**Six-axis sanding robot arm**

**Who needs it**
- Furniture and car-body plants that run and repair their own sanding cells. Hand sanding is dusty, slow and uneven.
- They want a floor-standing six-axis arm with an air-powered orbital sander and a steady pressing force.

**Targets**
- 300 a year.
- Reach 1,725 mm, waist axis to wrist centre.
- Payload 20 kg, tool included, its centre of mass up to 100 mm beyond the flange and 100 mm off its axis.
- Joint speeds from floor to tool: 190, 205, 210, 400, 360 and 610 degrees/s.
- Waist ±180 degrees, forearm roll ±270 degrees.
- Repeatability ±0.1 mm.
- Mass with tool at most 270 kg.
- Pressing force up to 130 N, usually 50 N. Workpieces lie up to 10 mm out of place either way.
- Sander: 10,000 rpm running free; 2,000 hours between bearing changes.

**Must fit**
- Floor plates with four M16 threads on a 335 mm square and two 12 mm dowels 372 mm apart.
- Tools to ISO 9409-1-50-4-M6.
- Stocked 125 mm pads, 5/16-24 UNF stud, 12,000 rpm limit.
- Our cabinet: six 200 V servo drives, 24 V. Air at 5 bar in 8 mm hose.

**Conditions**
- Two shifts a day in sanding dust.
- ISO 10218-1: mechanical stops on the first three axes must stop the arm at full speed, load and stretch.
- Any worn tool line is changed on site within 30 minutes, without opening the arm.

**Cost**
- €25,000 to build, without cabinet.

**Our shop**
- Machining, sheet metal, welding and assembly in house. Regular suppliers of mouldings, forgings, extrusions, all kinds of castings, gears, rubber, coatings, electronics and drive components.

# The design

**Twenty kilograms at full stretch**

Holding the payload out level sizes the large joints; at the wrist, sanding counts as much. I put the flange 120 mm from the wrist centre. The payload's centre is then √(220² + 100²) = 242 mm away, which asks 196 N × 0.242 m = 47 N m of roll and bend, and 20 N m of twist. Sanding asks slightly more: 130 N with a friction of 0.5 gives 65 N at 0.55 m, or 36 N m, and the 4 kg head adds about 13.

The links are 150 mm from waist to shoulder, 770 mm to the elbow, then 785 mm along and 180 mm up to the wrist. That makes 150 + 770 + 805 = 1,725 mm.

I hang one lower arm on the side of the turret, bolted to the output of the shoulder reducer, with the motor on the same axis opposite. A forked arm would need a second bearing at each joint and line boring across a long casting. The price is that the reducers' own angular contact bearings carry all the tilting; their ratings must be confirmed with the supplier.

My mass estimates are 28 kg for the lower arm, 24 for the elbow, 16 for the forearm and 4 for the wrist. At the shoulder, 28×0.3 + 24×0.85 + 16×1.25 + 4×1.58 + 20×1.82 = 91.5 kg m, or about 900 N m. A 2.5 kW motor of 8 N m through 145:1 at 80% gives 928. If the estimates hold, it fits, barely, and that settles the material. Cast iron at the same 8 mm wall would add some 20 kg at 0.37 m, or 73 N m, and overload the drive. So the castings beyond the shoulder are aluminium A356, while base and turret stay in cheap, stiff iron. The lower arm's waist, 120 by 140 mm, sees roughly 20 MPa at the joint's peak of 2,690 N m.

The elbow needs about 330 N m and its 126:1 reducer is rated at 412. The waist lifts nothing, but turns about 150 kg m² at stretch; 750 N m brings it to 190 degrees/s in 0.7 s. All six motors have brakes. The shoulder's 16 N m holds 2,320 N m at the joint.

**A short wrist**

A twist motor in line with the tool is simplest, but a 400 W motor is 60 mm square and 115 mm long. The bend joint leaves 58 mm between its two sides, so the motor would have to stand in front of it. That moves the payload out by some 75 mm and asks over 61 N m of a bend reducer rated at 60. Nested shafts from the elbow keep the wrist short but need costly gears. I put both motors inside the forearm, each with an HTD 5M belt under a side cover. One belt turns the bend reducer, 80:1. The other turns a cross shaft, a stock mitre pair and the twist reducer, 50:1. The belts lie ahead of the reducers, so their stretch is divided by the ratio. Roll has its own 400 W motor, a 28:68 gear pair and a hollow 30:1 reducer rated at 54 N m, against the 49 needed.

**Wires through turning joints**

A waist motor on the axis would block the cables. It stands 126 mm to one side instead, and a 30:96 pair drives a hollow 36.75:1 reducer round a standing tube of 53 mm bore. About 0.8 m of loose harness in the base takes up the turn. The wrist's wires pass a 25 mm bore and twist over 560 mm. From the elbow on, the tool's two hoses and its cable run outside, because they wear first.

**Stopping it**

A fixed post and lug have width, so they would stop the waist short of ±180 degrees. The lug therefore swings between urethane buffers and lets the post past the half turn. The stop posts are S355, soft enough to bend and so limit the force on the castings. At the shoulder, peak torque is 2,690 / 0.148 = 18 kN. The 25 mm post yields fully at 345 × 25³/6 / 40 = 22 kN, so the drive alone cannot fold it, though its surface starts to yield at 13 kN. A crash at full speed and stretch carries about 780 J in the arm and 250 J in the motor's 2.9 kg rotor, though, and the post has only some 14 mm to bend before the arm meets the turret's rim. It absorbs 300 to 500 J. The motor's brake must take the rest. Even if it closes at the end of the range, 8 degrees before the rim, it takes only about 2,320 × 0.14 = 320 J, so the two together take at most 820 of the 1,030 J. An arm that breaks through its stop can strike someone, so before release each end of the shoulder's swing needs a crush buffer with enough travel to take the whole crash without the brake, the arm's weight and the drive's push included. That costs some swing and takes stronger posts and seats, since push and weight alone make (2,690 + 900) / 0.148 = 24 kN, over the post's 22.

**An even press**

Pressing with the arm's own joints would turn a 10 mm placing error into a large change of force. The head needs its own soft slide. Air is already there, so a cylinder costs less than an electric actuator. A 16 mm bore gives 100 N at 5 bar, too little; 20 mm gives 157 N out and 132 N back. Four 8 mm hardened shafts in ball bushings guide a 25 mm stroke, two proportional valves set the pressures, and a load cell reads the force.

The sander is a five-vane air motor with a crank 2.5 mm off centre and a free-running pad spindle. At 50 N it needs 0.5 × 50 × 0.0025 = 0.06 N m, and the motor has that at 8,200 rpm. A locked needle throttle keeps free speed at 10,000 rpm, under the pad's limit. The pad overhangs its two 6201 bearings, so the lower one carries an estimated 630 N.

**Making 300 a year**

Die-casting tools would not pay back. Milling the lower arm from solid would start with a block of over 90 kg. So the eight large shapes are sand cast with cores and drafted walls, with 3 mm of stock where they are machined. Seats that share an axis are finished in one set-up, except in the wrist body, where the first seat locates the piece for the second. The four spur gears are hobbed from 42CrMo4 already tempered to 30 HRC, so no later quench warps them. Shafts are turned and their seats ground. Sheet brackets and plates are laser-cut, bent at most once. The head's larger pieces are turned or milled from 6061; its shell, lid and tool plate are anodised. Shroud, hose clamps, roll tube and air motor rotor are acetal; vanes are phenolic laminate. Gaskets are cut from nitrile sheet and the bellows is moulded. Motors, reducers, mitre gears, pulleys, belts, bearings, seals, valves and cylinder are bought.

**Building and mending**

The waist reducer goes under the turret, and both drop onto the base and are bolted from below. Lower arm and elbow follow, then the roll drive as one unit, forearm, wrist, and the belts on slotted motor plates. Harnesses go in with nearly all their plugs on, and split grommets close round them. The connector plate draws out with its tray, encoder board and earth bar. The air motor comes out of the sander as a cartridge.

**Against the brief**

- Reach: met, 1,725 mm.
- Payload: to be tested. On estimated masses the drives hold it, the shoulder with only 3% in hand, so I weigh the first castings, and if they come out heavier, the shoulder needs a larger motor, which its reducer takes up to 1,078 N m; the reducers' tilting ratings are still to be confirmed.
- Speeds: within every motor's limit. The shoulder motor turns at 4,950 of 5,000 rpm; the wrist motors stay below 5,200 of 6,000. But lifting the full payload at full stretch and speed takes 900 × 3.58 / 0.8 = 4.0 kW from the 2.5 kW shoulder motor, so it can only be a short burst; to be tested.
- Waist ±180 degrees: met; its stop lies just beyond.
- Roll ±270 degrees: the joint does it, but at the ends the hoses flex as if on 30 to 38 mm radius, where 40 is usual. Before release they need longer loops at the elbow or a more flexible hose; hose life is then to be tested.
- Repeatability: to be tested.
- Mass: met, 234 kg estimated.
- Force: to be tested. The piston gives 157 N; pressing upward, the slide's weight takes about 20 of that, which leaves some 7 N for friction and the bellows. If they take more, the cylinder needs a larger bore. At 130 N the sander slows to about 5,000 rpm.
- Placing error: met, ±12.5 mm.
- Free speed: set by the throttle, to be tested.
- Sander bearings: about 2,700 hours estimated at 50 N and 8,200 rpm, to be tested. At free speed they would last only a quarter of that, so the controller has to shut the sander valve between passes. A couple of about 0.7 N m stays unbalanced.
- Floor, flange, pad, cabinet and air connections: met, with 18 mm holes on 335 mm, 12 mm dowel holes 372 mm apart, an ISO 9409-1-50-4-M6 flange, a 5/16-24 UNF spindle, 30 poles and an earth contact for six motors and a union for 8 mm hose.
- Dust: lip seals, O-rings, gaskets and bellows are in place; to be tested. How long reducers and belts last at two shifts a day has yet to be worked out.
- Stops: missed at the shoulder, which needs its brake as well and even then falls short. Waist and elbow aren't shown: the waist brings 150 × 3.32² / 2 = 830 J, and nearly 300 J more in its motor and gears, onto a post no thicker than the shoulder's. What both stops absorb must be worked out, and the parts strengthened to suit, before they are tested.
- Changing a line: from the elbow to the tool, push-in hoses and a cable between two M12 plugs, all outside the arm; the time is to be tested. Missed below the elbow, where the air hose and the tool cable run inside with the harness. Before release they and the sander valve's wires must go outside there as well, with a loop for the waist's ±180 degrees; its length has to be worked out, and it can snag.
- Cost: not costed against the €25,000; that takes quotes for drives and castings, and our own hours. Sand castings, belts, stock mitre gears and the air cylinder serve it.

With this head fitted, the controller stops the bend at 125 degrees. The bare joint turns to 145, but there the head's hose elbow would run about 6 mm into the forearm whenever the twist turns it that way.

The model doesn't have the changes due before release yet: its shoulder still has the 25 mm posts in their present seats and no crush buffers, and the air hose, tool cable and sander valve's wires still run inside below the elbow. The hose loops at the elbow are still the tight ones, and the stops of waist and elbow aren't strengthened yet.

design.py (build123d, millimetres) builds the pieces and their assembly, and ends with product, the parts list, where each made piece names the folder of its shop programs. Its other words: bodies: what moves as one, the first standing still; joins: how the copies of a body hold; joints: a tree, each at 0 in the pose drawn; holds_by: the pair that keeps a setting, or hand, or load; flexible: thin and springy; stops: copies that meet at the end of a range; couples: gears, screws, belts and cables; followers: pushed along until they touch; springs: their two ends; order: each copy with the way it comes from, and how far; show: about six seconds of the product at work; stands: false if it is held, hung or bolted down; mounted: what a wall, door or bench holds; pushed: stays until it is moved on; yearly: how many are made in a year; spec: the ratings, loads, sizes and flows of such a product; drives: what moves each axis; tools: tool points with their payload; unit: two parts of one bought reducer or screw; harnesses: wires and cables with their ends, holds and runs, cut to length; tolerances: datums, sizes and fits that matter, by piece. Part 1 of 5:

FILE: design.py
"""Six-axis sanding robot arm: a 20 kg arm of 1725 mm reach, with a pneumatic force head and an air orbital sander."""

import math
from bisect import bisect
from functools import cache
from itertools import accumulate
from typing import NamedTuple

from build123d import *


# ---------------------------------------------------------------- kinds of feature

G18, UNF516 = 9.73, 7.94  # major diameters of G1/8 (ISO 228) and of 5/16-24 UNF
PITCH = {3: 0.5, 4: 0.7, 5: 0.8, 6: 1, 8: 1.25, 10: 1.5, 12: 1.75, 16: 1.5, G18: 0.907, UNF516: 1.058}
CLEARANCE = {3: 3.4, 4: 4.5, 5: 5.5, 6: 6.6, 8: 9, 10: 11, 12: 13.5, 16: 18}
COUNTERBORE = {3: 6.2, 4: 7.6, 5: 10, 6: 11, 8: 15, 10: 18, 12: 20}
CAP, BUTTON, GRUB = "ISO4762", "ISO7380", "ISO4026"
HEAD_D = {3: 5.5, 4: 7, 5: 8.5, 6: 10, 8: 13, 10: 16, 12: 18}
HEX_KEY = {3: 2.5, 4: 3, 5: 4, 6: 5, 8: 6, 10: 8, 12: 10}
KEYS = {10: (3, 1.4), 14: (5, 2.3), 19: (6, 2.8), 22: (6, 2.8)}  # DIN 6885: shaft -> key's width, keyway's depth in the hub
WAYS = {"+X": (1, 0, 0), "-X": (-1, 0, 0), "+Y": (0, 1, 0), "-Y": (0, -1, 0), "+Z": (0, 0, 1), "-Z": (0, 0, -1)}


class Holes(NamedTuple):
    """Like holes that enter a face. kind: drill, tap or ream; sink: the depth of a counterbore for a screw of that size."""
    face: Plane
    spots: list
    d: float
    depth: float
    kind: str = "drill"
    through: bool = True
    sink: float = 0
    screw: int = 0


class Seat(NamedTuple):
    """A round recess above its floor. A fit is H7 and has a lead-in; cored: the hole that is already there."""
    floor: Plane
    d: float
    height: float
    fit: bool = False
    cored: float = 0


class Pocket(NamedTuple):
    """All that stands above the floor inside an outline. An open one is a face with nothing beside it."""
    floor: Plane
    outline: Sketch
    height: float
    open: bool = False


class Turned(NamedTuple):
    """A round piece along Z from start: steps of (diameter, z where it ends); a pair of diameters is a cone."""
    start: float
    outside: list
    bore: list = []
    edge: float = 0.5


class Groove(NamedTuple):
    """A groove round a turned piece, by the diameter of its bottom."""
    d: float
    start: float
    width: float


class Bolts(NamedTuple):
    """A ring of screws."""
    circle: float
    count: int
    size: int

    @property
    def spots(self):
        return ring(self.circle, self.count, 180 / self.count)


class Motor(NamedTuple):
    """A servomotor on its face z = 0, shaft down; stator, brake and encoder give the z at which each ends."""
    frame: float
    pilot: float
    pilot_h: float
    bolts: Bolts
    flange: float
    shaft: float
    shoulder: float
    shaft_len: float
    end_screw: int
    rotor: float
    stator: float
    brake: float
    encoder: float


class Reducer(NamedTuple):
    """A reducer with its flange's back at z = 0, input up and output down; each pair is a diameter and a length from there."""
    flange: tuple
    pilot: tuple
    body: tuple
    output: tuple
    bore: float
    case_bolts: Bolts
    output_bolts: Bolts
    ratio: float
    sink: float = 0
    dowel: float = 0


def face(way, x=0, y=0, z=0):
    """The plane through a point that looks that way."""
    return Plane((x, y, z), x_dir=(0, 1, 0) if "X" in way else (1, 0, 0), z_dir=WAYS[way])


def polar(radius, angle):
    return radius * math.cos(math.radians(angle)), radius * math.sin(math.radians(angle))


def radial(radius, angle, z):
    """The plane that looks outward from a round face, its Y along the axis."""
    return Plane((*polar(radius, angle), z), x_dir=(*polar(1, angle + 90), 0), z_dir=(*polar(1, angle), 0))


def ring(circle, count, first=0):
    return [polar(circle / 2, first + 360 * k / count) for k in range(count)]


def corners(width, height, x=0, y=0):
    return [(x + i * width / 2, y + j * height / 2) for i, j in ((-1, -1), (1, -1), (1, 1), (-1, 1))]


def pair(apart, x=0, y=0):
    return [(x - apart / 2, y), (x + apart / 2, y)]


def shifted(spots, x, y):
    return [(u + x, v + y) for u, v in spots]


def tapped(on, spots, size, depth, through=False):
    return Holes(on, spots, size, depth, "tap", through)


def clear(on, spots, size, depth, sink=0):
    return Holes(on, spots, CLEARANCE[size], depth, sink=sink, screw=size)


def reamed(on, spots, d, depth, through=False):
    return Holes(on, spots, d, depth, "ream", through)


def socket(mouth, d, depth):
    """The bore that takes a post's side load."""
    return Seat(mouth.offset(-depth), d, depth, fit=True)


def witness(axis, radius, angle, z):
    """A zero mark, drilled in a jig. The two across a joint line up at its zero, and so tell which turn of the motor is the right one."""
    return Holes(Plane(axis.location * radial(radius + 1, angle, z).location), CENTRE, 3, 2.5, through=False)


def pilot_drill(holes):
    """Diameter and full depth of the drill that goes first."""
    if holes.kind == "tap":
        return round(holes.d - PITCH[holes.d] + 0.001, 1), holes.depth + (0 if holes.through else 2.5 * PITCH[holes.d])
    if holes.kind == "ream":
        return holes.d - (0.2 if holes.d <= 13 else 0.5), holes.depth + (0 if holes.through else 1)
    return holes.d, holes.depth


def disc(d, x=0, y=0):
    with BuildSketch() as sketch:
        with Locations((x, y)):
            Circle(d / 2)
    return sketch.sketch


def oval(half_width, half_height):
    with BuildSketch() as sketch:
        Ellipse(half_width, half_height)
    return sketch.sketch


def panel(width, height, radius=0, x=0, y=0):
    with BuildSketch() as sketch:
        with Locations((x, y)):
            RectangleRounded(width, height, radius) if radius else Rectangle(width, height)
    return sketch.sketch


def polygon(points, radius=0):
    """A closed outline; its corners off the Y axis are rounded."""
    with BuildSketch() as sketch:
        with BuildLine():
            Polyline(*points, close=True)
        make_face()
        if radius:
            fillet([v for v in sketch.vertices() if abs(v.X) > 1e-6], radius)
    return sketch.sketch


def stadium(r0, r1, length):
    """Two circles, at the origin and at that length along Y, with their common tangents."""
    lean = math.degrees(math.asin((r0 - r1) / length))
    (x0, y0), (x1, y1) = polar(r0, lean), polar(r1, lean)
    with BuildSketch() as sketch:
        with BuildLine():
            ThreePointArc((-x0, y0), (0, -r0), (x0, y0))
            Line((x0, y0), (x1, length + y1))
            ThreePointArc((x1, length + y1), (0, length + r1), (-x1, length + y1))
            Line((-x1, length + y1), (-x0, y0))
        make_face()
    return sketch.sketch


def channel(start, finish, width):
    """A straight slot with round ends."""
    with BuildSketch() as sketch:
        SlotCenterPoint((Vector(start) + Vector(finish)) / 2, start, width)
    return sketch.sketch


def scallop(bolts, spot, outward, height):
    """The recess for a screw's head in a cover, open to its edge."""
    with BuildSketch() as slot:
        SlotCenterPoint(Vector(spot) + Vector(outward).normalized() * (bolts.screw + 1), spot, 2 * bolts.screw + 1)
    return Pocket(bolts.face, slot.sketch, height)


# ---------------------------------------------------------------- sizes: links and pose

SHOULDER_OUT, SHOULDER_Z = 150, 465
LOWER_ARM, ELBOW_RISE, FOREARM_REACH, FLANGE_DROP = 770, 180, 785, 120
WAIST_TURN, LEAN, DIP = 30, 14, 8  # the turret's turn on the base, the lower arm's lean backward, the forearm's dip
ELBOW_BEND = round(90 + LEAN + DIP - math.degrees(math.atan2(ELBOW_RISE, FOREARM_REACH)))  # from the stretched arm
WRIST_BEND = 90 - DIP

BASE = Rot(0, 0, WAIST_TURN)
TURRET = Location()
ARM = Pos(0, -SHOULDER_OUT, SHOULDER_Z) * Rot(-LEAN, 0, 0)
ELBOW = ARM * Pos(0, 0, LOWER_ARM) * Rot(LEAN + DIP, 0, 0)
FOREARM = ELBOW * Pos(0, -FOREARM_REACH, ELBOW_RISE)
WRIST = FOREARM * Rot(-DIP, 0, 0)

STOCK, DRAFT = 3, 2  # on the castings
SLIP, PRESS, EASY, LEAD_IN = 0.03, 0.01, 0.02, 0.5  # a spigot's clearance; a bearing's interference on its shaft, and its play in an H7 housing; the chamfer at a fit
IN_LINE = 0.06  # the diameter of the zone in which two seats of one axis lie
GASKET, GASKET_GAP = 1, 0.8
CENTRE = [(0, 0)]
FLIP = Rot(180, 0, 0)

# ---------------------------------------------------------------- sizes: drives

MOTOR_130 = Motor(frame=130, pilot=110, pilot_h=6, bolts=Bolts(145, 4, 8), flange=12, shaft=22, shoulder=12, shaft_len=50, end_screw=6, rotor=72, stator=130, brake=175, encoder=205)
MOTOR_100 = Motor(frame=100, pilot=95, pilot_h=6, bolts=Bolts(115, 4, 8), flange=10, shaft=19, shoulder=12, shaft_len=45, end_screw=6, rotor=56, stator=110, brake=150, encoder=178)
MOTOR_60 = Motor(frame=60, pilot=50, pilot_h=3, bolts=Bolts(70, 4, 5), flange=7, shaft=14, shoulder=4, shaft_len=30, end_screw=5, rotor=32, stator=65, brake=95, encoder=115)

WAIST_GEAR = Reducer(flange=(250, 22), pilot=(205, 15), body=(205, 56), output=(170, 62), bore=86, case_bolts=Bolts(230, 14, 10), output_bolts=Bolts(140, 9, 12), ratio=36.75, dowel=8)
SHOULDER_GEAR = Reducer(flange=(244, 20), pilot=(200, 38), body=(200, 36), output=(160, 41), bore=22, case_bolts=Bolts(224, 16, 10), output_bolts=Bolts(124, 12, 12), ratio=145, dowel=8)
ELBOW_GEAR = Reducer(flange=(159, 14), pilot=(133, 36), body=(133, 22), output=(112, 27), bore=22, case_bolts=Bolts(147, 16, 6), output_bolts=Bolts(84, 9, 10), ratio=126, dowel=8)
ROLL_GEAR = Reducer(flange=(142, 12), pilot=(122, 6), body=(118, 44), output=(104, 48), bore=53, case_bolts=Bolts(132, 12, 5), output_bolts=Bolts(90, 8, 6), ratio=30)
BEND_GEAR = Reducer(flange=(107, 8), pilot=(86, 0), body=(86, 26), output=(70, 29), bore=30, case_bolts=Bolts(97, 12, 4), output_bolts=Bolts(42, 8, 6), ratio=80, sink=3)
TWIST_GEAR = Reducer(flange=(93, 7), pilot=(70, 12), body=(72, 16), output=(58, 19), bore=32, case_bolts=Bolts(82, 8, 5), output_bolts=Bolts(44, 8, 5), ratio=50)

WAIST_MODULE, WAIST_TEETH = 2, (30, 96)
ROLL_MODULE, ROLL_TEETH = 1, (28, 68)
WAIST_CENTRES, ROLL_CENTRES = WAIST_MODULE * sum(WAIST_TEETH) / 2, ROLL_MODULE * sum(ROLL_TEETH) / 2
BACKLASH = 0.06  # modules, on each wheel
MITRE_MODULE, MITRE_TEETH, MITRE_FACE, MITRE_NOSE, MITRE_BACK, MITRE_BORE = 1.5, 20, 6, 12, 31, 10
MITRE_SHIM = (MITRE_BORE, 16, 1)  # DIN 988 rings behind each gear, stacked to the measured depths so that the apexes meet within 0.05
BELT_PITCH, BELT_WIDTH, BELT_BACK, PULLEY_TEETH, PULLEY_D = 5, 9, 1.7, 24, 37.06  # HTD 5M
GROOVE_DEPTH, GROOVE_ROOT, GROOVE_FLARE, GROOVE_TIP = 2.16, 1.56, 6, 0.48  # the HTD 5M groove: its depth, the radius of its bottom, its flanks' angle, the radius of its edges
PULLEY_FLANGE, PULLEY_RIM, PULLEY_W, PULLEY_HUB = 42, 2, 14.5, (28, 12)  # a stock 24-5M-09 pulley
SHOULDER_INPUT, ELBOW_INPUT = 100, 115  # how far the input gears reach from their motors' faces
PORT_THREAD = 6
CORD, CORD_GROOVE, CORD_DEPTH, CORD_AT = 2, 2.7, 1.6, 3  # O-rings on the pilots
B6900, B6901, B6201, B6203, B6908 = (10, 22, 6), (12, 24, 6), (12, 32, 10), (17, 40, 12), (40, 62, 12)

# ---------------------------------------------------------------- sizes: base

FOOT, FOOT_T, FOOT_BOLTS = 400, 28, 335
BASE_R, COLLAR_R, COLLAR_TOP, BASE_WALL = 166, 150, 263, 12
WAIST_SEAT = 256
DECK_TOP, DECK_T, DECK_HOLE = WAIST_SEAT - WAIST_GEAR.output[1], 27, 100
BOX_W, BOX_BACK, BOX_TOP = 190, 240, 195
PORT_W, PORT_H, PORT_Z = 150, 126, 108
SUMP_D, SUMP_DEPTH = 344, 6
DOG_Y, DOG_Z, DOG_T, DOG_SWING, DOG_SOCKET = 226, 234, 24, 27, 24  # a swinging stop lets the waist pass 180 degrees
DOG_HUB, DOG_NOSE, DOG_REACH = 16, 5, 66  # its radii and their distance: the post meets the leaning nose 47 degrees off the line to the pivot
DOG_TAPER, DOG_BEARING = math.degrees(math.asin((DOG_HUB - DOG_NOSE) / DOG_REACH)), (16, 18, 20)
DOG_PIN, DOG_BUFFER, DOG_BACKED = (20, 60), (20, 40, DOG_T), 36  # a urethane sleeve on each pin backs the finger so far from its pivot
DOG_PINS = [tuple(Vector(side * (DOG_HUB + DOG_BUFFER[1] / 2), -DOG_BACKED).rotate(Axis.Z, side * (DOG_SWING - DOG_TAPER)))[:2] for side in (-1, 1)]

PORT = face("+Y", 0, BOX_BACK, PORT_Z)
DOG_PAD = face("+Z", 0, DOG_Y, DOG_Z)
DOG_EYE = reamed(Plane.XY.offset(DOG_T), CENTRE, DOG_BEARING[1], DOG_T, True)
DECK_BOLTS = clear(face("-Z", z=DECK_TOP - DECK_T), WAIST_GEAR.output_bolts.spots, 12, DECK_T)
FOOT_HOLES = clear(face("+Z", z=FOOT_T - 2), corners(FOOT_BOLTS, FOOT_BOLTS), 16, FOOT_T - 2)
FOOT_EYES = tapped(FOOT_HOLES.face, corners(360, 260), 12, FOOT_T - 2, True)  # four DIN 580 M12 eyebolts, 340 kg each, hoist the robot
FOOT_DOWELS = reamed(face("-Z"), pair(372), 12, 14)  # they find its place on the floor plate again
BASE_MARK = witness(Plane.XY, COLLAR_R + 1, 150, 245)
PORT_TAPS = tapped(PORT, corners(166, 138) + pair(166), 5, 11)
BOND_TAP = tapped(DECK_BOLTS.face, [polar(78, -80)], 5, 13)  # the casting's own earth
GREASE_R, GREASE_ANGLE, GREASE_Z, GREASE_WAY = WAIST_GEAR.output_bolts.circle / 2, 160, 181, 8  # grease enters under the reducer and leaves by the turret's plug, above the gears
WAIST_INLET = tapped(radial(156.5, GREASE_ANGLE, GREASE_Z), CENTRE, G18, 9)
GREASE_RISER = Holes(face("+Z", *polar(GREASE_R, GREASE_ANGLE), DECK_TOP), CENTRE, 6, DECK_TOP - GREASE_Z, through=False)
GREASE_SEAT = Seat(GREASE_RISER.face.offset(-1.5), GREASE_WAY + 2 * CORD, 1.5)
BASE_PORTS = [WAIST_INLET, Holes(WAIST_INLET.face, CENTRE, pilot_drill(WAIST_INLET)[0], 85, through=False)]
SUMP_TAPS = tapped(face("-Z", z=SUMP_DEPTH), ring(326, 6), 5, 10)
BASE_CUTS = [
    Pocket(face("-Z"), panel(FOOT + 4, 2 * BOX_BACK + 20), 2 * STOCK, open=True),
    Seat(SUMP_TAPS.face, SUMP_D, SUMP_DEPTH, cored=300),
    Seat(DECK_BOLTS.face, 180, STOCK, cored=DECK_HOLE - 6),
    DECK_BOLTS,
    BOND_TAP,
    SUMP_TAPS,
    FOOT_DOWELS,
    Seat(face("+Z", z=DECK_TOP + 4), 196, STOCK, cored=DECK_HOLE - 6),
    Seat(face("+Z", z=DECK_TOP), WAIST_GEAR.output[0], 4, fit=True, cored=DECK_HOLE - 6),
    reamed(face("+Z", z=DECK_TOP), [(WAIST_GEAR.output_bolts.circle / 2, 0)], 8, 10),
    GREASE_SEAT,
    GREASE_RISER,
    *[Seat(FOOT_HOLES.face.shift_origin((x, y, FOOT_T - 2)), 34, 3) for x, y in FOOT_HOLES.spots + FOOT_EYES.spots],
    Pocket(DOG_PAD, panel(164, 66, 10, y=-13), STOCK),
    socket(DOG_PAD, DOG_BEARING[0], DOG_SOCKET),
    tapped(DOG_PAD.offset(-DOG_SOCKET), CENTRE, 10, 21),
    reamed(DOG_PAD, DOG_PINS, DOG_PIN[0], DOG_PIN[1] - DOG_T),
    Pocket(PORT, panel(BOX_W + 20, 224), 2 * STOCK + 1, open=True),
    PORT_TAPS,
]

# The connector plate, seen from behind with its Y downward
PLATE_W, PLATE_H, PLATE_T, LID_T = 182, 154, 4, 2
POWER_AT, SIGNAL_AT, TOOL_AT, AIR_AT, BATTERY_AT = (-19, -37), (50, 12), (53, -19), (53, -46), (-26, 12)
POWER_CUTOUT, BATTERY_WINDOW, BATTERY = (86, 35), (64, 36), (58, 20, 20)
POWER_SCREWS, SIGNAL_SCREWS, LID_SCREWS = corners(103, 32), corners(20, 20), pair(78)  # a size 16 B bulkhead housing, an M23 square flange
SOCKET_BACK, PANEL_PART_H = 8, 15
PLATE = BASE * PORT.offset(GASKET_GAP).location
PLATE_TOP = Plane.XY.offset(PLATE_T)
PLATE_BOLTS = clear(PLATE_TOP, PORT_TAPS.spots, 5, PLATE_T)
POWER_TAPS = tapped(PLATE_TOP, shifted(POWER_SCREWS, *POWER_AT), 4, PLATE_T, True)
SIGNAL_TAPS = tapped(PLATE_TOP, shifted(SIGNAL_SCREWS, *SIGNAL_AT), 3, PLATE_T, True)
LID_TAPS = tapped(PLATE_TOP, shifted(LID_SCREWS, *BATTERY_AT), 4, PLATE_T, True)
GLAND_HOLES = Holes(PLATE_TOP, [TOOL_AT, AIR_AT], 16.3, PLATE_T)
TRAY_Z, TRAY_T, TRAY_W, TRAY_LEN, TRAY_TONGUE, TRAY_LIP, TRAY_SCREW_UP = 49.5, 5, 136, 120, 180, 18, 7
TRAY_Y = BOX_BACK + GASKET_GAP - 2 * TRAY_T
TRAY = BASE * Pos(0, TRAY_Y, TRAY_Z)
TRAY_BOLTS = clear(PLATE_TOP, pair(110, y=PORT_Z - TRAY_Z - 2 * TRAY_T - TRAY_SCREW_UP), 4, PLATE_T)
TRAY_TOP = Plane.XY.offset(TRAY_T)
ENCODER_BOARD, ENCODER_BOARD_Y, BOARD_T, STANDOFF = (130, 56), -53, 1.6, 12
ENCODER_BOARD_HOLES = corners(ENCODER_BOARD[0] - 9, ENCODER_BOARD[1] - 9)
STANDOFF_TAPS = tapped(TRAY_TOP, [(x, y + ENCODER_BOARD_Y) for x, y in ENCODER_BOARD_HOLES], 3, TRAY_T, True)
EARTH_BAR, EARTH_BAR_Y, EARTH_FOOT, EARTH_WAYS, EARTH_PITCH, EARTH_FEET = (102, 10, 8), -98, 5, 10, 7, pair(90)  # each earth wire has a way of its own
EARTH_TAPS = tapped(TRAY_TOP, shifted(EARTH_FEET, 0, EARTH_BAR_Y), 5, TRAY_T, True)
PLATE_EARTH_TAP, EARTH_WASHER = tapped(face("-Z", 28, -2), CENTRE, 5, PLATE_T, True), (5.3, 10, 1)  # every earth point is masked bare
TRAY_CUTS = [STANDOFF_TAPS, EARTH_TAPS, tapped(face("+Y", 0, 2 * TRAY_T, 2 * TRAY_T + TRAY_SCREW_UP), [(x, 0) for x, _ in TRAY_BOLTS.spots], 4, TRAY_T, True)]
BATTERY_BOLTS = clear(Plane.XY.offset(LID_T), pair(40), 3, LID_T)
BATTERY_TAPS = tapped(Plane.XY, BATTERY_BOLTS.spots, 3, 6)
TIE_POST, CROSS_POST, SLEEVE_BAR = 150, 60, 164
TIE_T, TIE_SCREWS, TIE_TONGUE = 4, pair(60), 52

# ---------------------------------------------------------------- sizes: turret

RIM_R, RIM_Z, RIM_T, DOME_R, DOME_TOP, ROOF = 175, 268, 11, 115, 332, 316
WHEEL_Z, WHEEL_W = 292, 16
WAIST_MOTOR_Z, WAIST_PAD_R = WHEEL_Z + MOTOR_130.shaft_len - 1, 67
DRUM_R, DRUM_FACE, SHOULDER_MOTOR_X = 133, -35, 87
PEDESTAL_ROWS = [(276, -98, 100, 66), (305, -106, 66, 62), (340, -126, 42, 80), (385, -148, 30, 98)]  # height, middle, half width, half depth
TUBE_D, TUBE_BORE, TUBE_LEN, TUBE_FLANGE, TUBE_BOLTS = 60, 53, 128, 5, Bolts(78, 4, 4)
WHEEL_BOLTS = Bolts(74, 6, 5)
WAIST_SEAL = (TUBE_D, 75, 8)
WAIST_GROMMET = (63, 8, [(17, -11, 11), (11, 13, 11)])  # its hole, its depth, and the size and place of each bundle
SHOULDER_STOP_R, SHOULDER_STOPS = 148, (172, -122)  # the posts' angles from upright, forward positive
# The stop posts are of soft, tough steel. They hold the drives' peak torque; in a crash they bend, take up part of the arm's energy and so limit the force on the castings.
POST_D, POST_LEN, POST_NECK, POST_NECK_AT = 25, 100, 23, 18  # a set screw in its neck keeps a long post in its socket
SHOULDER_SOCKET, STOP_LUG, STOP_LUG_END, WAIST_SOCKET, WAIST_BOSS = 52, 56, 28, 35, 44
WAIST_POST_R, TIE_PAD_Z, TIE_PAD_R, TIE_PAD_ANGLES = 170, 304, 140, (205, -25)

WAIST_PAD = face("+Z", 0, WAIST_CENTRES, WAIST_MOTOR_Z)
DRUM = face("-X", DRUM_FACE, -SHOULDER_OUT, SHOULDER_Z)
SHOULDER_PAD = face("+X", SHOULDER_MOTOR_X, -SHOULDER_OUT, SHOULDER_Z)
TURRET_TIES = [Plane((*polar(TIE_PAD_R, angle), TIE_PAD_Z), x_dir=(*polar(1, angle - 90), 0), z_dir=(0, 0, 1)) for angle in TIE_PAD_ANGLES]
# The mouth of each stop post's socket; its X points to the set screw
WAIST_STOP = Plane((0, -WAIST_POST_R, RIM_Z), x_dir=(0, -1, 0), z_dir=(0, 0, -1))
SHOULDER_STOP = [Plane(DRUM.from_local_coords(polar(SHOULDER_STOP_R, -90 - angle)), x_dir=(0, -angle, 0), z_dir=DRUM.z_dir) for angle in SHOULDER_STOPS]
STOP_SOCKETS = [socket(WAIST_STOP, POST_D, WAIST_SOCKET), *[socket(mouth, POST_D, SHOULDER_SOCKET) for mouth in SHOULDER_STOP]]
STOP_TAPS = [tapped(Plane(seat.floor.location * radial(across / 2 + 2, 0, POST_NECK_AT).location), CENTRE, 8, (across - POST_NECK) / 2 + 2, True)
             for seat, across in zip(STOP_SOCKETS, (WAIST_BOSS, STOP_LUG, STOP_LUG))]
TURRET_EYE = tapped(face("+Z", DRUM_FACE / 2 + 1, -SHOULDER_OUT, SHOULDER_Z + DRUM_R + 15), CENTRE, 12, 22)  # DIN 580 M12, to hoist the turret in assembly
TURRET_MARKS = [witness(Plane.XY, RIM_R, 150, RIM_Z + 4), witness(DRUM, DRUM_R - 1, -30, -8)]
SHOULDER_GREASE = [tapped(Plane((20, -SHOULDER_OUT + y, SHOULDER_Z + z), z_dir=(0, y, z)), CENTRE, G18, 9) for y, z in (polar(DRUM_R, 160), polar(DRUM_R, 50))]
WAIST_OUTLET = tapped(face("+X", WAIST_PAD_R, WAIST_CENTRES, WHEEL_Z + 16), CENTRE, G18, 9)
SHOULDER_SEATS = [Seat(DRUM.offset(-40), SHOULDER_GEAR.pilot[0], 40, fit=True, cored=186), Seat(SHOULDER_PAD.offset(-42), MOTOR_130.pilot, 42, fit=True, cored=96)]
TURRET_CUTS = [
    Pocket(face("-Z", z=WAIST_SEAT), disc(264), STOCK, open=True),
    Seat(WAIST_STOP, WAIST_BOSS + 4, STOCK),
    Seat(face("-Z", z=WAIST_SEAT + 17), WAIST_GEAR.pilot[0], 17, fit=True, cored=190),
    Seat(face("-Z", z=WHEEL_Z + WHEEL_W + 2), 202, WHEEL_Z + WHEEL_W - WAIST_SEAT - 15, cored=190),
    Seat(face("-Z", z=ROOF), 96, STOCK, cored=50),
    Seat(face("-Z", z=ROOF + WAIST_SEAL[2]), WAIST_SEAL[1], WAIST_SEAL[2], fit=True, cored=50),
    tapped(face("-Z", z=WAIST_SEAT), WAIST_GEAR.case_bolts.spots, 10, 16),
    Seat(face("-Z", z=DOME_TOP + 2), WAIST_GROMMET[0], DOME_TOP + 2 - ROOF - WAIST_SEAL[2], cored=50),
    Pocket(TURRET_EYE.face, panel(44, 48), STOCK + 1, open=True),
    TURRET_EYE,
    Pocket(WAIST_PAD, panel(150, 148, 10), STOCK + 2),
    Seat(WAIST_PAD.offset(-8), MOTOR_130.pilot, 8, fit=True, cored=90),
    tapped(WAIST_PAD, MOTOR_130.bolts.spots, 8, 16),
    *[cut for tie in TURRET_TIES for cut in (Pocket(tie, panel(84, 48, 10, y=11), STOCK + 4), tapped(tie, TIE_SCREWS, 5, 10))],
    Seat(DRUM.offset(STOCK), 2 * DRUM_R + 4, 11, cored=2 * DRUM_R - 14),
    Seat(DRUM, 2 * DRUM_R + 4, STOCK, cored=186),
    *[Seat(mouth, STOP_LUG + 6, height) for mouth, height in zip(SHOULDER_STOP, (20, STOCK))],
    *STOP_SOCKETS,
    *SHOULDER_SEATS,
    tapped(DRUM, SHOULDER_GEAR.case_bolts.spots, 10, 18),
    Pocket(SHOULDER_PAD, panel(140, 140), STOCK, open=True),
    tapped(SHOULDER_PAD, MOTOR_130.bolts.spots, 8, 16),
]
TURRET_PORTS = [hole for port, reach in [*zip(SHOULDER_GREASE, (26, 26)), (WAIST_OUTLET, 22)] for hole in (port, Holes(port.face, CENTRE, 5, reach))]

WAIST_TUBE = Turned(-TUBE_FLANGE, [(90, 0), (TUBE_D, TUBE_LEN)], [((TUBE_BORE + 8, TUBE_BORE), 0), (TUBE_BORE, TUBE_LEN)], edge=1)
WAIST_TUBE_GROOVE = Groove(TUBE_D - 2 * CORD_DEPTH, 7, CORD_GROOVE)
WAIST_TUBE_BOLTS = clear(face("-Z", z=-TUBE_FLANGE), TUBE_BOLTS.spots, TUBE_BOLTS.size, TUBE_FLANGE)
CENTRE_GEAR_TAPS = tapped(Plane.XY.offset(WHEEL_Z + 4 - WAIST_SEAT), WHEEL_BOLTS.spots, WHEEL_BOLTS.size, 11)
WAIST_WHEEL = Turned(0, [(WAIST_MODULE * (WAIST_TEETH[1] + 2), WHEEL_W)], [(WAIST_GEAR.bore - 1, 4), (TUBE_D + 3, WHEEL_W)])
WAIST_WHEEL_BOLTS = clear(Plane.XY.offset(WHEEL_W), WHEEL_BOLTS.spots, 5, WHEEL_W - 4)
WAIST_PINION_LEN = MOTOR_130.shaft_len - MOTOR_130.shoulder + 0.5
WAIST_PINION = Turned(0, [(40, WAIST_PINION_LEN - WHEEL_W - 3), (WAIST_MODULE * (WAIST_TEETH[0] + 2), WAIST_PINION_LEN)], [(MOTOR_130.shaft, WAIST_PINION_LEN)])
LONG_POST = Turned(0, [(POST_D - SLIP, POST_NECK_AT - 5), (POST_NECK, POST_NECK_AT + 5), (POST_D - SLIP, SHOULDER_SOCKET + 1), (POST_D, POST_LEN)])
DOG_BUSH = Turned(-DOG_SOCKET, [(DOG_BEARING[0] - 2 * SLIP, DOG_T + 0.5), (24, DOG_T + 4)], [(10.5, DOG_T + 4)])

# ---------------------------------------------------------------- sizes: lower arm

ARM_HUB_X, ARM_HUB_R, ARM_HUB_T, ARM_RECESS = DRUM_FACE - SHOULDER_GEAR.output[1], 108, 32, 168
BARREL_FACE = -72
ARM_TIP_X, ARM_TIP_R, ARM_TIP_T, ARM_TIP_RECESS = BARREL_FACE - ELBOW_GEAR.output[1], 84, 25, 124
ARM_WALL, ARM_FULLNESS = 8, 5
# Along the arm: the outer and the inner flank, and half the depth from front to back
ARM_ROWS = [(0, -172, -96, ARM_HUB_R), (60, -193, -100, 102), (130, -213, -104, 90), (220, -228, -110, 79), (310, -237, -116, 73), (400, -240, -120, 70),
            (490, -237, -122, 69), (580, -227, -121, 70), (670, -209, -113, 76), (730, -196, -108, 82), (LOWER_ARM, -187, -106, ARM_TIP_R)]
ARM_ROOM = (100, 694)
TUNNEL_X, TUNNEL_D, HOOD_X, HOOD_W, HOODS = -203, 38, -229, 84, (150, 620)
ELBOW_STOP_R, ELBOW_STOP_TURN, BUFFER_PAD_X, ELBOW_BUFFER_X = 116, 20, -97, -107
ELBOW_BUFFER_AT = polar(ELBOW_STOP_R, -90 - ELBOW_STOP_TURN)
SHOULDER_BUFFER, ELBOW_BUFFER = (32, 50, 30), (16, 40, 24)  # a urethane sleeve's bore, outside and length
BUFFER_SOCKET, ELBOW_SOCKET, POST_STUD = 50, 40, 16
BUFFER_END = SHOULDER_BUFFER[2] + 3
SHOULDER_BUFFER_POST = Turned(-BUFFER_SOCKET, [(SHOULDER_BUFFER[0] - SLIP, SHOULDER_BUFFER[2]), (SHOULDER_BUFFER[0] + 2, BUFFER_END)], [(11, BUFFER_END - 13), (17, BUFFER_END)])
HUB_WASHER, TIP_WASHER = (13, 20, 2), (10.5, 18, 1.6)  # ISO 7092

ARM_HUB, ARM_TIP = face("+X", ARM_HUB_X), face("+X", ARM_TIP_X, 0, LOWER_ARM)
ARM_TIES = [Plane((HOOD_X, 0, HOODS[0] + 12), x_dir=(0, 1, 0), z_dir=(-1, 0, 0)), Plane((HOOD_X, 0, HOODS[1] - 12), x_dir=(0, -1, 0), z_dir=(-1, 0, 0))]
ARM_HUB_BOLTS = clear(face("-X", ARM_HUB_X - ARM_HUB_T), SHOULDER_GEAR.output_bolts.spots, 12, ARM_HUB_T)
ARM_TIP_BOLTS = clear(face("-X", ARM_TIP_X - ARM_TIP_T, 0, LOWER_ARM), ELBOW_GEAR.output_bolts.spots, 10, ARM_TIP_T)
BUFFER_PADS = [face("+X", BUFFER_PAD_X, 0, SHOULDER_STOP_R), face("+X", ELBOW_BUFFER_X, ELBOW_BUFFER_AT[0], LOWER_ARM + ELBOW_BUFFER_AT[1])]
BUFFER_SOCKETS = [socket(BUFFER_PADS[0], SHOULDER_BUFFER[0], BUFFER_SOCKET), socket(BUFFER_PADS[1], ELBOW_BUFFER[0], ELBOW_SOCKET)]
BUFFER_TAPS = [tapped(seat.floor, CENTRE, 10, depth) for seat, depth in zip(BUFFER_SOCKETS, (22, POST_STUD + 2))]
ARM_EARTH_TAP = tapped(ARM_TIES[0].offset(0.5), [(22, -32)], 5, 14, True)
ARM_MARKS = [witness(ARM_HUB, ARM_HUB_R - 5, 30, -4), witness(ARM_TIP, ARM_TIP_R - 5, 0, -2)]
ARM_CUTS = [
    *[cut for hub, gear, radius in ((ARM_HUB, SHOULDER_GEAR, ARM_HUB_R), (ARM_TIP, ELBOW_GEAR, ARM_TIP_R)) for cut in (
        Pocket(hub.offset(4), disc(2 * radius), STOCK + 3, open=True),
        Seat(hub, gear.output[0], 4, fit=True),
        reamed(hub, [(gear.output_bolts.circle / 2, 0)], gear.dowel, 10))],
    Seat(BUFFER_PADS[0], 62, STOCK + 1),
    Pocket(BUFFER_PADS[1], panel(96, 50, 10, x=-ELBOW_BUFFER_AT[0] / 2), STOCK + 1),
    *BUFFER_SOCKETS,
    *BUFFER_TAPS,
    Seat(ARM_HUB_BOLTS.face, SHOULDER_GEAR.output_bolts.circle + 24, STOCK),
    Seat(ARM_TIP_BOLTS.face, ELBOW_GEAR.output_bolts.circle + 22, STOCK),
    ARM_HUB_BOLTS,
    ARM_TIP_BOLTS,
    *[cut for pad in ARM_TIES for cut in (Pocket(pad, panel(HOOD_W + 24, 44, 10, y=10), STOCK + 1), tapped(pad, TIE_SCREWS, 5, 10))],
    Pocket(ARM_EARTH_TAP.face, panel(24, 60, 10, *ARM_EARTH_TAP.spots[0]), STOCK),
    ARM_EARTH_TAP,
]

# ---------------------------------------------------------------- sizes: elbow housing and roll drive

BARREL_R, ELBOW_MOTOR_X = 87, 65
ROLL_R, ROLL_WALL, ROLL_FRONT, ROLL_BACK = 90, 7, -205, 18
LEDGE_Y, CASE_D, CASE_T, CASE_FLOOR = -127, 164, 42, 15
ROLL_SEAT_Y = LEDGE_Y - CASE_T
ROLL_OUT_Y = ROLL_SEAT_Y - ROLL_GEAR.output[1]
ROLL_FLANGE_D, ROLL_FLANGE_T, ROOT_BORE = 176, 16, 74
NECK_ROWS = [(0, 50, -78, 70), (50, 56, -122, 44), (95, 62, -168, 10), (160, 72, -192, 6)]  # height, half width, front, back
NECK_ROOM = [(-104, 140), (-104, 87), (-143, 85), (-77, 24), (-54, 65), (-22, 83), (-22, 140)]
ELBOW_STOP_X, ELBOW_STOP_ANGLE = -76, 19.5  # one sleeved post, at this angle plus ELBOW_STOP_TURN above the forearm's direction, meets its like on the lower arm from either side
COVER_DOME = [(ROLL_R, 0), (86, 16), (72, 38), (44, 55), (0, 61)]
COVER_WALL = 4
ELBOW_GROMMET, GROMMET_X, GROMMET_Y = (34, 10, [(10.5, 0, 0)]), 92, -20
ROLL_TUBE_D, ROLL_SEAL, ROLL_WHEEL_BOLTS, ROLL_WHEEL_W, ROLL_WHEEL_Z = 30, (30, 40, 5), Bolts(42, 6, 3), 10, 19

BARREL = face("-X", BARREL_FACE)
ELBOW_PAD = face("+X", ELBOW_MOTOR_X)
ROLL_MOUTH, LEDGE, ROLL_REAR = face("-Y", 0, ROLL_FRONT, ELBOW_RISE), face("-Y", 0, LEDGE_Y, ELBOW_RISE), face("+Y", 0, ROLL_BACK, ELBOW_RISE)
GROMMET = face("+X", GROMMET_X, GROMMET_Y, ELBOW_RISE)
BRACKET_PAD = face("+Z", 0, -150, ELBOW_RISE + ROLL_R + 16)
EYE_TAP = tapped(face("+Z", 0, 2, ELBOW_RISE + ROLL_R + 9), CENTRE, 10, 18)  # DIN 580 M10, to hoist the upper arm alone
ELBOW_TIE = face("-Z", 0, -192, ELBOW_RISE - ROLL_R - 8)
CASE_SPOTS = [polar(76.5, angle) for angle in range(-45, 226, 45)]
LEDGE_TAPS = tapped(LEDGE, CASE_SPOTS, 5, 15)
ELBOW_STOP = face("-X", ELBOW_STOP_X, *polar(ELBOW_STOP_R, 180 - ELBOW_STOP_TURN - ELBOW_STOP_ANGLE))
ELBOW_MARKS = [witness(BARREL, BARREL_R - 2, 0, -6), witness(ROLL_MOUTH, ROLL_R, 0, -6)]
COVER_TAPS = tapped(ROLL_REAR, ring(162, 6), 4, 11)
BRACKET_TAPS = tapped(BRACKET_PAD, corners(28, 30), 5, 11)
ELBOW_GREASE = [tapped(Plane((15, y, z), z_dir=(0, y, z)), CENTRE, G18, 8) for y, z in (polar(BARREL_R, 10), polar(BARREL_R, -40))]
ELBOW_SEATS = [Seat(BARREL.offset(-38), ELBOW_GEAR.pilot[0], 38, fit=True, cored=120), Seat(ELBOW_PAD.offset(-25), MOTOR_100.pilot, 25, fit=True, cored=80)]
ELBOW_CUTS = [
    Seat(BARREL, 2 * BARREL_R + 4, STOCK, cored=120),
    Seat(ELBOW_STOP, 48, STOCK),
    socket(ELBOW_STOP, ELBOW_BUFFER[0], ELBOW_SOCKET),
    tapped(ELBOW_STOP.offset(-ELBOW_SOCKET), CENTRE, 10, POST_STUD + 2),
    tapped(BARREL, ELBOW_GEAR.case_bolts.spots, 6, 14),
    Pocket(ELBOW_PAD, panel(118, 118, 10), STOCK),
    *ELBOW_SEATS,
    tapped(ELBOW_PAD, MOTOR_100.bolts.spots, 8, 18),
    Seat(GROMMET, 60, STOCK),
    Seat(GROMMET.offset(-25), ELBOW_GROMMET[0], 25),
    Pocket(ROLL_MOUTH, disc(2 * ROLL_R + 24), STOCK + 2, open=True),
    Seat(LEDGE.offset(CASE_T), CASE_D + 0.4, ROLL_SEAT_Y - ROLL_FRONT, cored=130),
    Seat(LEDGE, CASE_D, LEDGE_Y - ROLL_FRONT, fit=True, cored=130),
    Seat(ROLL_REAR, 2 * ROLL_R + 4, STOCK + 2, cored=140),
    Pocket(ROLL_REAR.offset(-36), panel(58, 30, 9.5, y=65), 36),  # lets the roll motor out at the back
    COVER_TAPS,
    Pocket(BRACKET_PAD, panel(60, 60), STOCK + 1, open=True),
    BRACKET_TAPS,
    Seat(EYE_TAP.face, 34, STOCK + 1),
    EYE_TAP,
    Pocket(face("-Y", 0, ELBOW_TIE.origin.Y + 12, ELBOW_TIE.origin.Z), panel(104, 22, 10, y=-11), 28),
]
ELBOW_TIE_TAPS = tapped(ELBOW_TIE, TIE_SCREWS, 5, 10)
ELBOW_PORTS = [hole for port in ELBOW_GREASE for hole in (port, Holes(port.face, CENTRE, 5, 20))]
ELBOW_COVER_BOLTS = clear(Plane.XY.offset(7), COVER_TAPS.spots, 4, 7)
ELBOW_COVER_CUTS = [Pocket(face("-Z"), disc(2 * ROLL_R + 6), STOCK, open=True), *[scallop(ELBOW_COVER_BOLTS, spot, spot, 28) for spot in COVER_TAPS.spots]]
POST_HEAD, POST_FLATS, POST_END = 21, 17, ELBOW_BUFFER[2] + 4
SHORT_POST = Turned(-ELBOW_SOCKET - POST_STUD, [(10, -ELBOW_SOCKET - 4), (7.7, -ELBOW_SOCKET), (ELBOW_BUFFER[0] - SLIP, ELBOW_BUFFER[2]), (POST_HEAD, POST_END)])
SHORT_POST_FLATS = [Pocket(face("+Z", z=ELBOW_BUFFER[2] - 0.5), panel(24, 8, 3.5, y=side * (POST_FLATS / 2 + 4)), POST_END - ELBOW_BUFFER[2] + 0.5) for side in (-1, 1)]

# The gear case lies on the ledge, its Z forward and its Y up
CASE = ELBOW * LEDGE.location
GEAR_CASE = Turned(0, [(CASE_D - SLIP, CASE_T)], [(ROLL_SEAL[1], ROLL_SEAL[2]), (ROLL_TUBE_D + 2, CASE_FLOOR), (76, CASE_T - ROLL_GEAR.pilot[1] - 1), (ROLL_GEAR.pilot[0], CASE_T)])
ROLL_PAD = face("-Z", 0, -ROLL_CENTRES)
CASE_BOLTS = clear(Plane.XY.offset(CASE_T), CASE_SPOTS, 5, CASE_T)
CASE_POST_TAP = tapped(face("-Z", 0, 26), CENTRE, 5, 9)
GEAR_CASE_CUTS = [
    tapped(CASE_BOLTS.face, ROLL_GEAR.case_bolts.spots, 5, 11),
    Seat(ROLL_PAD.offset(-4), MOTOR_60.pilot, 4, fit=True),
    Seat(ROLL_PAD.offset(ROLL_GEAR.pilot[1] - CASE_T), 34, CASE_T - ROLL_GEAR.pilot[1] - 4),  # the pinion's room ends short of the reducer's O-ring
    tapped(ROLL_PAD, MOTOR_60.bolts.spots, 5, 10.5),
    CASE_POST_TAP,
]
HUB_LEN = 13.5
MOTOR_HUB = MOTOR_60.shaft_len + 0.5 - HUB_LEN - MOTOR_60.shoulder  # the boss between the roll motor's shoulder and its pinion
ROLL_PINION = Turned(-MOTOR_HUB, [(24, 0), (ROLL_MODULE * (ROLL_TEETH[0] + 2), HUB_LEN)], [(MOTOR_60.shaft, HUB_LEN)], edge=0.3)
ROLL_WHEEL = Turned(0, [(ROLL_MODULE * (ROLL_TEETH[1] + 2), ROLL_WHEEL_W)], [(ROLL_GEAR.bore - 1, 3), (ROLL_TUBE_D + 2, ROLL_WHEEL_W)], edge=0.3)
ROLL_INPUT_TAPS = tapped(Plane.XY.offset(CASE_T - ROLL_WHEEL_Z - ROLL_WHEEL_W + 3), ROLL_WHEEL_BOLTS.spots, ROLL_WHEEL_BOLTS.size, 7)
ROLL_WHEEL_HOLES = clear(Plane.XY.offset(ROLL_WHEEL_W), ROLL_WHEEL_BOLTS.spots, 3, ROLL_WHEEL_W - 3)
ROOT_SPOTS = [polar(80, side + angle) for side in (0, 180) for angle in (-27, -9, 9, 27)]
ROOT_DOWEL = 62
ROLL_FLANGE = Turned(-10, [(ROLL_FLANGE_D, ROLL_FLANGE_T), (ROOT_BORE - SLIP, ROLL_FLANGE_T + 4)], [(150, -2), (ROLL_GEAR.output[0], 0), (ROLL_TUBE_D, ROLL_FLANGE_T + 4)])
ROLL_FLANGE_BOLTS = clear(Plane.XY.offset(ROLL_FLANGE_T), ROLL_GEAR.output_bolts.spots, 6, ROLL_FLANGE_T, sink=7)
ROLL_TUBE_TAPS = tapped(Plane.XY.offset(ROLL_FLANGE_T + 4), ring(40, 3), 3, 8)
ROLL_FLANGE_MARK = witness(Plane.XY, ROLL_FLANGE_D / 2, 0, -4)
ROLL_FLANGE_CUTS = [ROLL_FLANGE_BOLTS, tapped(ROLL_FLANGE_BOLTS.face, ROOT_SPOTS, 6, 15), reamed(ROLL_FLANGE_BOLTS.face, [(0, ROOT_DOWEL)], 6, 6), ROLL_TUBE_TAPS]
ROLL_TUBE_LEN = CASE_T + ROLL_GEAR.output[1] + ROLL_FLANGE_T + 8
ROLL_TUBE = Turned(-ROLL_TUBE_LEN, [(ROLL_TUBE_D - SLIP, 0), (48, 4)], [(25, 4)], edge=0.8)
ROLL_TUBE_BOLTS = clear(Plane.XY.offset(4), ROLL_TUBE_TAPS.spots, 3, 4)

# The valve bracket bends up behind its pad
BRACKET_T, BRACKET_X, BRACKET_DEPTH, BRACKET_BACK, BRACKET_H = 4, (-26, 68), 56, 31, 48
SOCKET_TAB, SOCKET_X, SOCKET_Z = 28, 112, 84  # a tab beside the valve's coil carries the head cable's socket
VALVE_X, VALVE_Z, VALVE_SIZE = 96, 40, (52, 24, 26)
GAUGE_LEN, GAUGE_D = 36, 36  # it shows the sander's pressure, at the valve's outlet
THROTTLE_OUT, THROTTLE_LEN, THROTTLE_NECK = 68, 52, 14  # the throttle stands off the gauge on a steel pipe nipple, screwed into both
BRACKET = ELBOW * BRACKET_PAD.location * Pos(0, BRACKET_BACK, 0)
VALVE_PORTS = [face("-Y", -14, -VALVE_SIZE[2] / 2 - 14, VALVE_SIZE[1] / 2), *[face(way, WAYS[way][0] * (VALVE_SIZE[0] / 2 + 14), 0, VALVE_SIZE[1] / 2) for way in ("-X", "+X")]]
VALVE_OUTLET, GAUGE_OUTLET, THROTTLE_INLET = (tapped(mouth, CENTRE, G18, PORT_THREAD + 1) for mouth in (VALVE_PORTS[2], face("+Z", z=GAUGE_LEN), face("-Z")))
VALVE_TAPS = tapped(face("-Y", VALVE_X, BRACKET_T, VALVE_Z), [(0, -8), (14, 8)], 4, BRACKET_T, True)

# ---------------------------------------------------------------- sizes: forearm and wrist, from the wrist's centre

ROOT_Y = FOREARM_REACH + ROLL_OUT_Y - ROLL_FLANGE_T
ROOT_T, SIDE_X, WEB_X, FORK_X, FORK_DEPTH, FOREARM_WALL = 12, 65, 56, 48, 128, 7
BAY_X, BAY_Y = 51, 140  # the webs that carry the motors: the twist motor's cap ends 5 mm short of the bend belt's flanges
NOSE_R, NOSE_CROWN, ROOT_SIDE, ROOT_CROWN = 62, 64, 58, 75  # half heights at the sides and in the middle
COVER_LEN, RIM_W, COVER_SCREW_IN, COVER_SCREW_Y = 462, 7.5, 4, range(45, 460, 103)
COVER_ROWS = [(-STOCK, -0.2), (7, 0.6), (15, 3), (22, 9), (26, 20)]  # height above the seat, and how far the outline has drawn in
BEND_MOTOR_Y, TWIST_MOTOR_Y, WINDOW = 315, 180, (121, 66, 24)  # a window's length, height and shift toward the elbow
TRUNNION_PILOT, TRUNNION_SPOTS = 64, ring(76, 6)
MOTOR_PLATE, MOTOR_PLATE_SLOTS = (68, 92, 5), corners(44, 79)
HOSE_PAD_Z, HOSE_PADS, HOSE_D, HOSE_PITCH, HOSE_CLAMP, HOSE_CLAMP_SCREWS = 76, [(0, 295), (24, 160)], 8, 11, (56, 14, 13), pair(44)
TOOL_CABLE_D = 5.3
CLAMP_NIP = 0.5
CLAMPED = {-1: HOSE_D, 0: HOSE_D, 1: TOOL_CABLE_D}


def side_height(y):
    """Half the height of the forearm's side face."""
    return NOSE_R + (ROOT_SIDE - NOSE_R) * y / ROOT_Y


def cover_outline(inset):
    return stadium(NOSE_R - inset, side_height(COVER_LEN) - inset, COVER_LEN).rotate(Axis.Z, -90)


def bay_outline(inset):
    with BuildSketch() as bay:
        add(cover_outline(inset))
        with Locations((BAY_Y + inset - RIM_W, 0)):
            Rectangle(ROOT_Y, 2 * NOSE_R, align=(Align.MIN, Align.CENTER), mode=Mode.INTERSECT)
        fillet(bay.vertices().group_by(Axis.X)[0], 10)
    return bay.sketch


COVER_SPOTS = [(COVER_SCREW_IN - NOSE_R, 0)] + [(y, side * (side_height(y) - COVER_SCREW_IN)) for side in (1, -1) for y in COVER_SCREW_Y[::side]]
SIDES = [face("-X", -SIDE_X), face("+X", SIDE_X)]
WEBS, BAYS = ([side.offset(x - SIDE_X) for side in SIDES] for x in (WEB_X, BAY_X))
ROOT = face("+Y", y=ROOT_Y)
HOSE_TAPS = [tapped(face("+Z", x, y, HOSE_PAD_Z), HOSE_CLAMP_SCREWS, 4, 8) for x, y in HOSE_PADS]
CROSS_POST_TAP = tapped(BAYS[1], [(272, 42)], 5, FOREARM_WALL, True)
FOREARM_MARK = witness(WEBS[1], NOSE_R + 1, 90, -2)
FORK_SEATS = [socket(WEBS[0], BEND_GEAR.body[0], 12), socket(WEBS[1], TRUNNION_PILOT, 12)]
ROOT_SEAT = Seat(ROOT.offset(-24), ROOT_BORE, 24, fit=True, cored=60)
FOREARM_CUTS = [
    *[cut for side, web, bay, motor_y in zip(SIDES, WEBS, BAYS, (BEND_MOTOR_Y, TWIST_MOTOR_Y)) for cut in (
        Pocket(side.offset(STOCK), panel(40, 150, 10, x=ROOT_Y - ROOT_T - 20), ROLL_FLANGE_D / 2 - SIDE_X - STOCK),
        Pocket(side, panel(ROOT_Y - ROOT_T + 70, 150, 10, x=(ROOT_Y - ROOT_T - 70) / 2), STOCK),
        Pocket(web, cover_outline(RIM_W), SIDE_X - WEB_X),
        Pocket(bay, bay_outline(RIM_W + 0.5), WEB_X - BAY_X),
        tapped(side, COVER_SPOTS, 3, 7),
        tapped(bay, [(motor_y + u, v) for u, v in MOTOR_PLATE_SLOTS], 4, FOREARM_WALL, True))],
    CROSS_POST_TAP,
    *FORK_SEATS,
    tapped(WEBS[0], BEND_GEAR.case_bolts.spots, 4, WEB_X - FORK_X, True),
    tapped(WEBS[1], TRUNNION_SPOTS, 4, WEB_X - FORK_X, True),
    *[cut for taps in HOSE_TAPS for cut in (Pocket(taps.face, panel(76, 36, 10), STOCK + 1), taps)],
    Pocket(ROOT, disc(ROLL_FLANGE_D + 4), STOCK + 2, open=True),
    ROOT_SEAT,
    clear(ROOT, ROOT_SPOTS, 6, ROOT_T),
    Pocket(ROOT.offset(-7), Pos(0, -ROOT_DOWEL) * SlotOverall(8, 6 + SLIP, rotation=90), 7),  # the pilot centres the forearm, and the dowel only clocks it, in a radial slot
]
HOSE_CLAMP_BOLTS = clear(Plane.XY.offset(HOSE_CLAMP[2]), HOSE_CLAMP_SCREWS, 4, HOSE_CLAMP[2], sink=7)

HOSE_CLAMP_CUTS = [HOSE_CLAMP_BOLTS, *[Pocket(face("-Z", k * HOSE_PITCH, 0, d - CLAMP_NIP), panel(d, HOSE_CLAMP[1] + 10, d / 2 - 0.5), d - CLAMP_NIP) for k, d in CLAMPED.items()]]
COVER_BOLTS = clear(Plane.XY.offset(6), COVER_SPOTS, 3, 6)
COVER_CUTS = [Pocket(face("-Z"), cover_outline(-3), STOCK, open=True), *[scallop(COVER_BOLTS, (x, y), (0, y) if y else (x, 0), 16) for x, y in COVER_SPOTS], COVER_BOLTS]
MOTOR_PLATE_CUTS = [Seat(Plane.XY.offset(-0.5), MOTOR_60.pilot, MOTOR_PLATE[2] + 0.5, fit=True, cored=48), tapped(Plane.XY.offset(MOTOR_PLATE[2]), MOTOR_60.bolts.spots, 5, MOTOR_PLATE[2], True)]
PULLEY = Turned(0, [(PULLEY_FLANGE, PULLEY_RIM), (PULLEY_D, PULLEY_W - PULLEY_RIM), (PULLEY_FLANGE, PULLEY_W)], [(MOTOR_60.shaft, PULLEY_W)], edge=0.3)
MOTOR_PULLEY = PULLEY._replace(start=-PULLEY_HUB[1], outside=[(PULLEY_HUB[0], 0), *PULLEY.outside])
PULLEY_X, END_WASHER = BAY_X + MOTOR_60.shoulder + PULLEY_HUB[1], (5.3, 20, 1.5)

WRIST_R, WRIST_X, SNOUT_NECK, SNOUT_D, SNOUT_END = 62, FORK_X - 1.5, 68, 94, 89
BEND_BACK = WEB_X + BEND_GEAR.flange[1]
BEND_OUT, WRIST_WALL = BEND_BACK - BEND_GEAR.output[1], 8
KEEPER_T, FLOAT = 1.5, 0.1  # the ring that keeps the twist bearings in; the play that spares a pair of bearings a screw's pull
END_FLOAT = 1.5  # the bend reducer alone locates the wrist: the ball bearing's outer ring finds its own depth in its seat
SNOUT_SEAT = TWIST_GEAR.pilot[1] + KEEPER_T + 2 * FLOAT
TWIST_BEARINGS = (34, SNOUT_END - SNOUT_SEAT - B6203[2])  # their depths under the wrist's centre
SNOUT_THROAT = 35  # the mitre gear, 32.1 over its tips, passes it on its shaft
SNOUT = face("-Z", z=-SNOUT_END)
WRIST_BOLTS = clear(face("+X", WRIST_WALL - BEND_OUT), BEND_GEAR.output_bolts.spots, 6, WRIST_WALL)
WRIST_PLUG = tapped(face("-Y", y=-WRIST_R), CENTRE, G18, 10, True)
WRIST_MARKS = [witness(face("+X"), WRIST_R, 180, WRIST_X - 6), witness(Plane.XY, SNOUT_D / 2, 90, 6 - SNOUT_END)]
WRIST_SEATS = [Seat(face("-X", -BEND_OUT), BEND_GEAR.output[0], 2, fit=True), Seat(face("+X", MITRE_BACK - END_FLOAT), B6908[1], WRIST_X - MITRE_BACK + END_FLOAT, fit=True, cored=48)]
WRIST_CUTS = [
    Pocket(face("-X", -WRIST_X), panel(2 * WRIST_R + 4, WRIST_R + SNOUT_END + 8, y=(SNOUT_END - WRIST_R) / 2), STOCK + 2, open=True),
    Seat(face("-X", -BEND_OUT - 2), BEND_GEAR.body[0] + 2, WRIST_X - BEND_OUT - 2),
    *WRIST_SEATS,
    Pocket(face("+X", WRIST_X), panel(2 * WRIST_R + 4, WRIST_R + SNOUT_END + 8, y=(WRIST_R - SNOUT_END) / 2), STOCK + 2, open=True),
    Seat(WRIST_BOLTS.face, 56, MITRE_BACK - END_FLOAT + BEND_OUT - WRIST_WALL),
    WRIST_BOLTS,
    Pocket(SNOUT, disc(SNOUT_D + 4), STOCK + 2, open=True),
    Seat(SNOUT.offset(-SNOUT_SEAT), TWIST_GEAR.pilot[0], SNOUT_SEAT, fit=True),
    Seat(face("-Z", z=-TWIST_BEARINGS[0]), B6203[1], SNOUT_END - SNOUT_SEAT - TWIST_BEARINGS[0], fit=True),
    Seat(face("-Z", z=-20), SNOUT_THROAT, TWIST_BEARINGS[0] - 20),
    tapped(SNOUT, TWIST_GEAR.case_bolts.spots, 5, 10.5),
]
TRUNNION_END = WEB_X + 6
TRUNNION = Turned(MITRE_BACK, [(B6908[0] + PRESS, MITRE_BACK + B6908[2]), (46, FORK_X), (TRUNNION_PILOT - SLIP, WEB_X), (88, TRUNNION_END)],
                  [(B6901[1], MITRE_BACK + B6901[2]), (21, TRUNNION_END - B6901[2]), (B6901[1], TRUNNION_END)])
TRUNNION_BOLTS = clear(Plane.XY.offset(TRUNNION_END), TRUNNION_SPOTS, 4, TRUNNION_END - WEB_X)
TRUNNION_JACKS = tapped(TRUNNION_BOLTS.face, ring(76, 2, 90), 5, TRUNNION_END - WEB_X, True)  # two screws in these draw it out
WAVE_END = SNOUT_END + 4.5  # where the twist reducer's wave generator ends
SHAFT_NOSE, CROSS_END, TWIST_END = MITRE_NOSE + MITRE_SHIM[2], PULLEY_X + PULLEY_W - 0.5, WAVE_END - 0.5
CROSS_SHAFT = Turned(SHAFT_NOSE, [(MITRE_BORE - 0.02, MITRE_BACK), (B6901[0] + PRESS, TRUNNION_END + FLOAT), (16, PULLEY_X), (MOTOR_60.shaft - 0.02, CROSS_END)], edge=0.3)
TWIST_SHAFT = Turned(SHAFT_NOSE, [(MITRE_BORE - 0.02, MITRE_BACK), (B6203[0] + PRESS, TWIST_BEARINGS[0] + B6203[2]), (21.5, TWIST_BEARINGS[1]),
                                  (B6203[0] + PRESS, SNOUT_END - TWIST_GEAR.pilot[1]), (MITRE_BORE - 0.02, TWIST_END)], edge=0.3)
BEND_INPUT_TAP = tapped(Plane.XY.offset(CROSS_END - BEND_BACK), CENTRE, 5, 10)
KEY_LEN, MITRE_KEY_Z, PULLEY_KEY_Z, TWIST_KEY_Z = 10, 24, PULLEY_X + 7, TWIST_END - 8


def key_outline(shaft):
    with BuildSketch() as sketch:
        SlotOverall(KEY_LEN, KEYS[shaft][0], rotation=90)
    return sketch.sketch


def keyseat(shaft, z):
    """The seat of a parallel key on the +X side of a shaft."""
    width, in_hub = KEYS[shaft]
    return Pocket(face("+X", shaft / 2 + in_hub - 0.2 - width, 0, z), key_outline(shaft), width)


CROSS_SHAFT_CUTS = [keyseat(MITRE_BORE, MITRE_KEY_Z), keyseat(MOTOR_60.shaft, PULLEY_KEY_Z)]
CROSS_SHAFT_TAPS = [tapped(face("-Z", z=SHAFT_NOSE), CENTRE, 3, 8), tapped(face("+Z", z=CROSS_END), CENTRE, 5, 10)]
TWIST_SHAFT_CUTS = [keyseat(MITRE_BORE, MITRE_KEY_Z), keyseat(MITRE_BORE, TWIST_KEY_Z)]
TWIST_SHAFT_TAPS = [CROSS_SHAFT_TAPS[0], tapped(face("+Z", z=TWIST_END), CENTRE, 3, 8)]

# The tool flange is ISO 9409-1-50-4-M6
ISO_SPOTS, ISO_PIN, ISO_PILOT, ISO_D = ring(50, 4, 45), [(25, 0)], 31.5, 63
FLANGE_T = FLANGE_DROP - SNOUT_END - TWIST_GEAR.output[1]
FLANGE_SKIRT = 76
TOOL_FLANGE = Turned(-2, [(FLANGE_SKIRT, 5), ((FLANGE_SKIRT, ISO_D), 9), (ISO_D, FLANGE_T)], [(TWIST_GEAR.output[0], 0), (0, FLANGE_T - 6), (ISO_PILOT, FLANGE_T)])
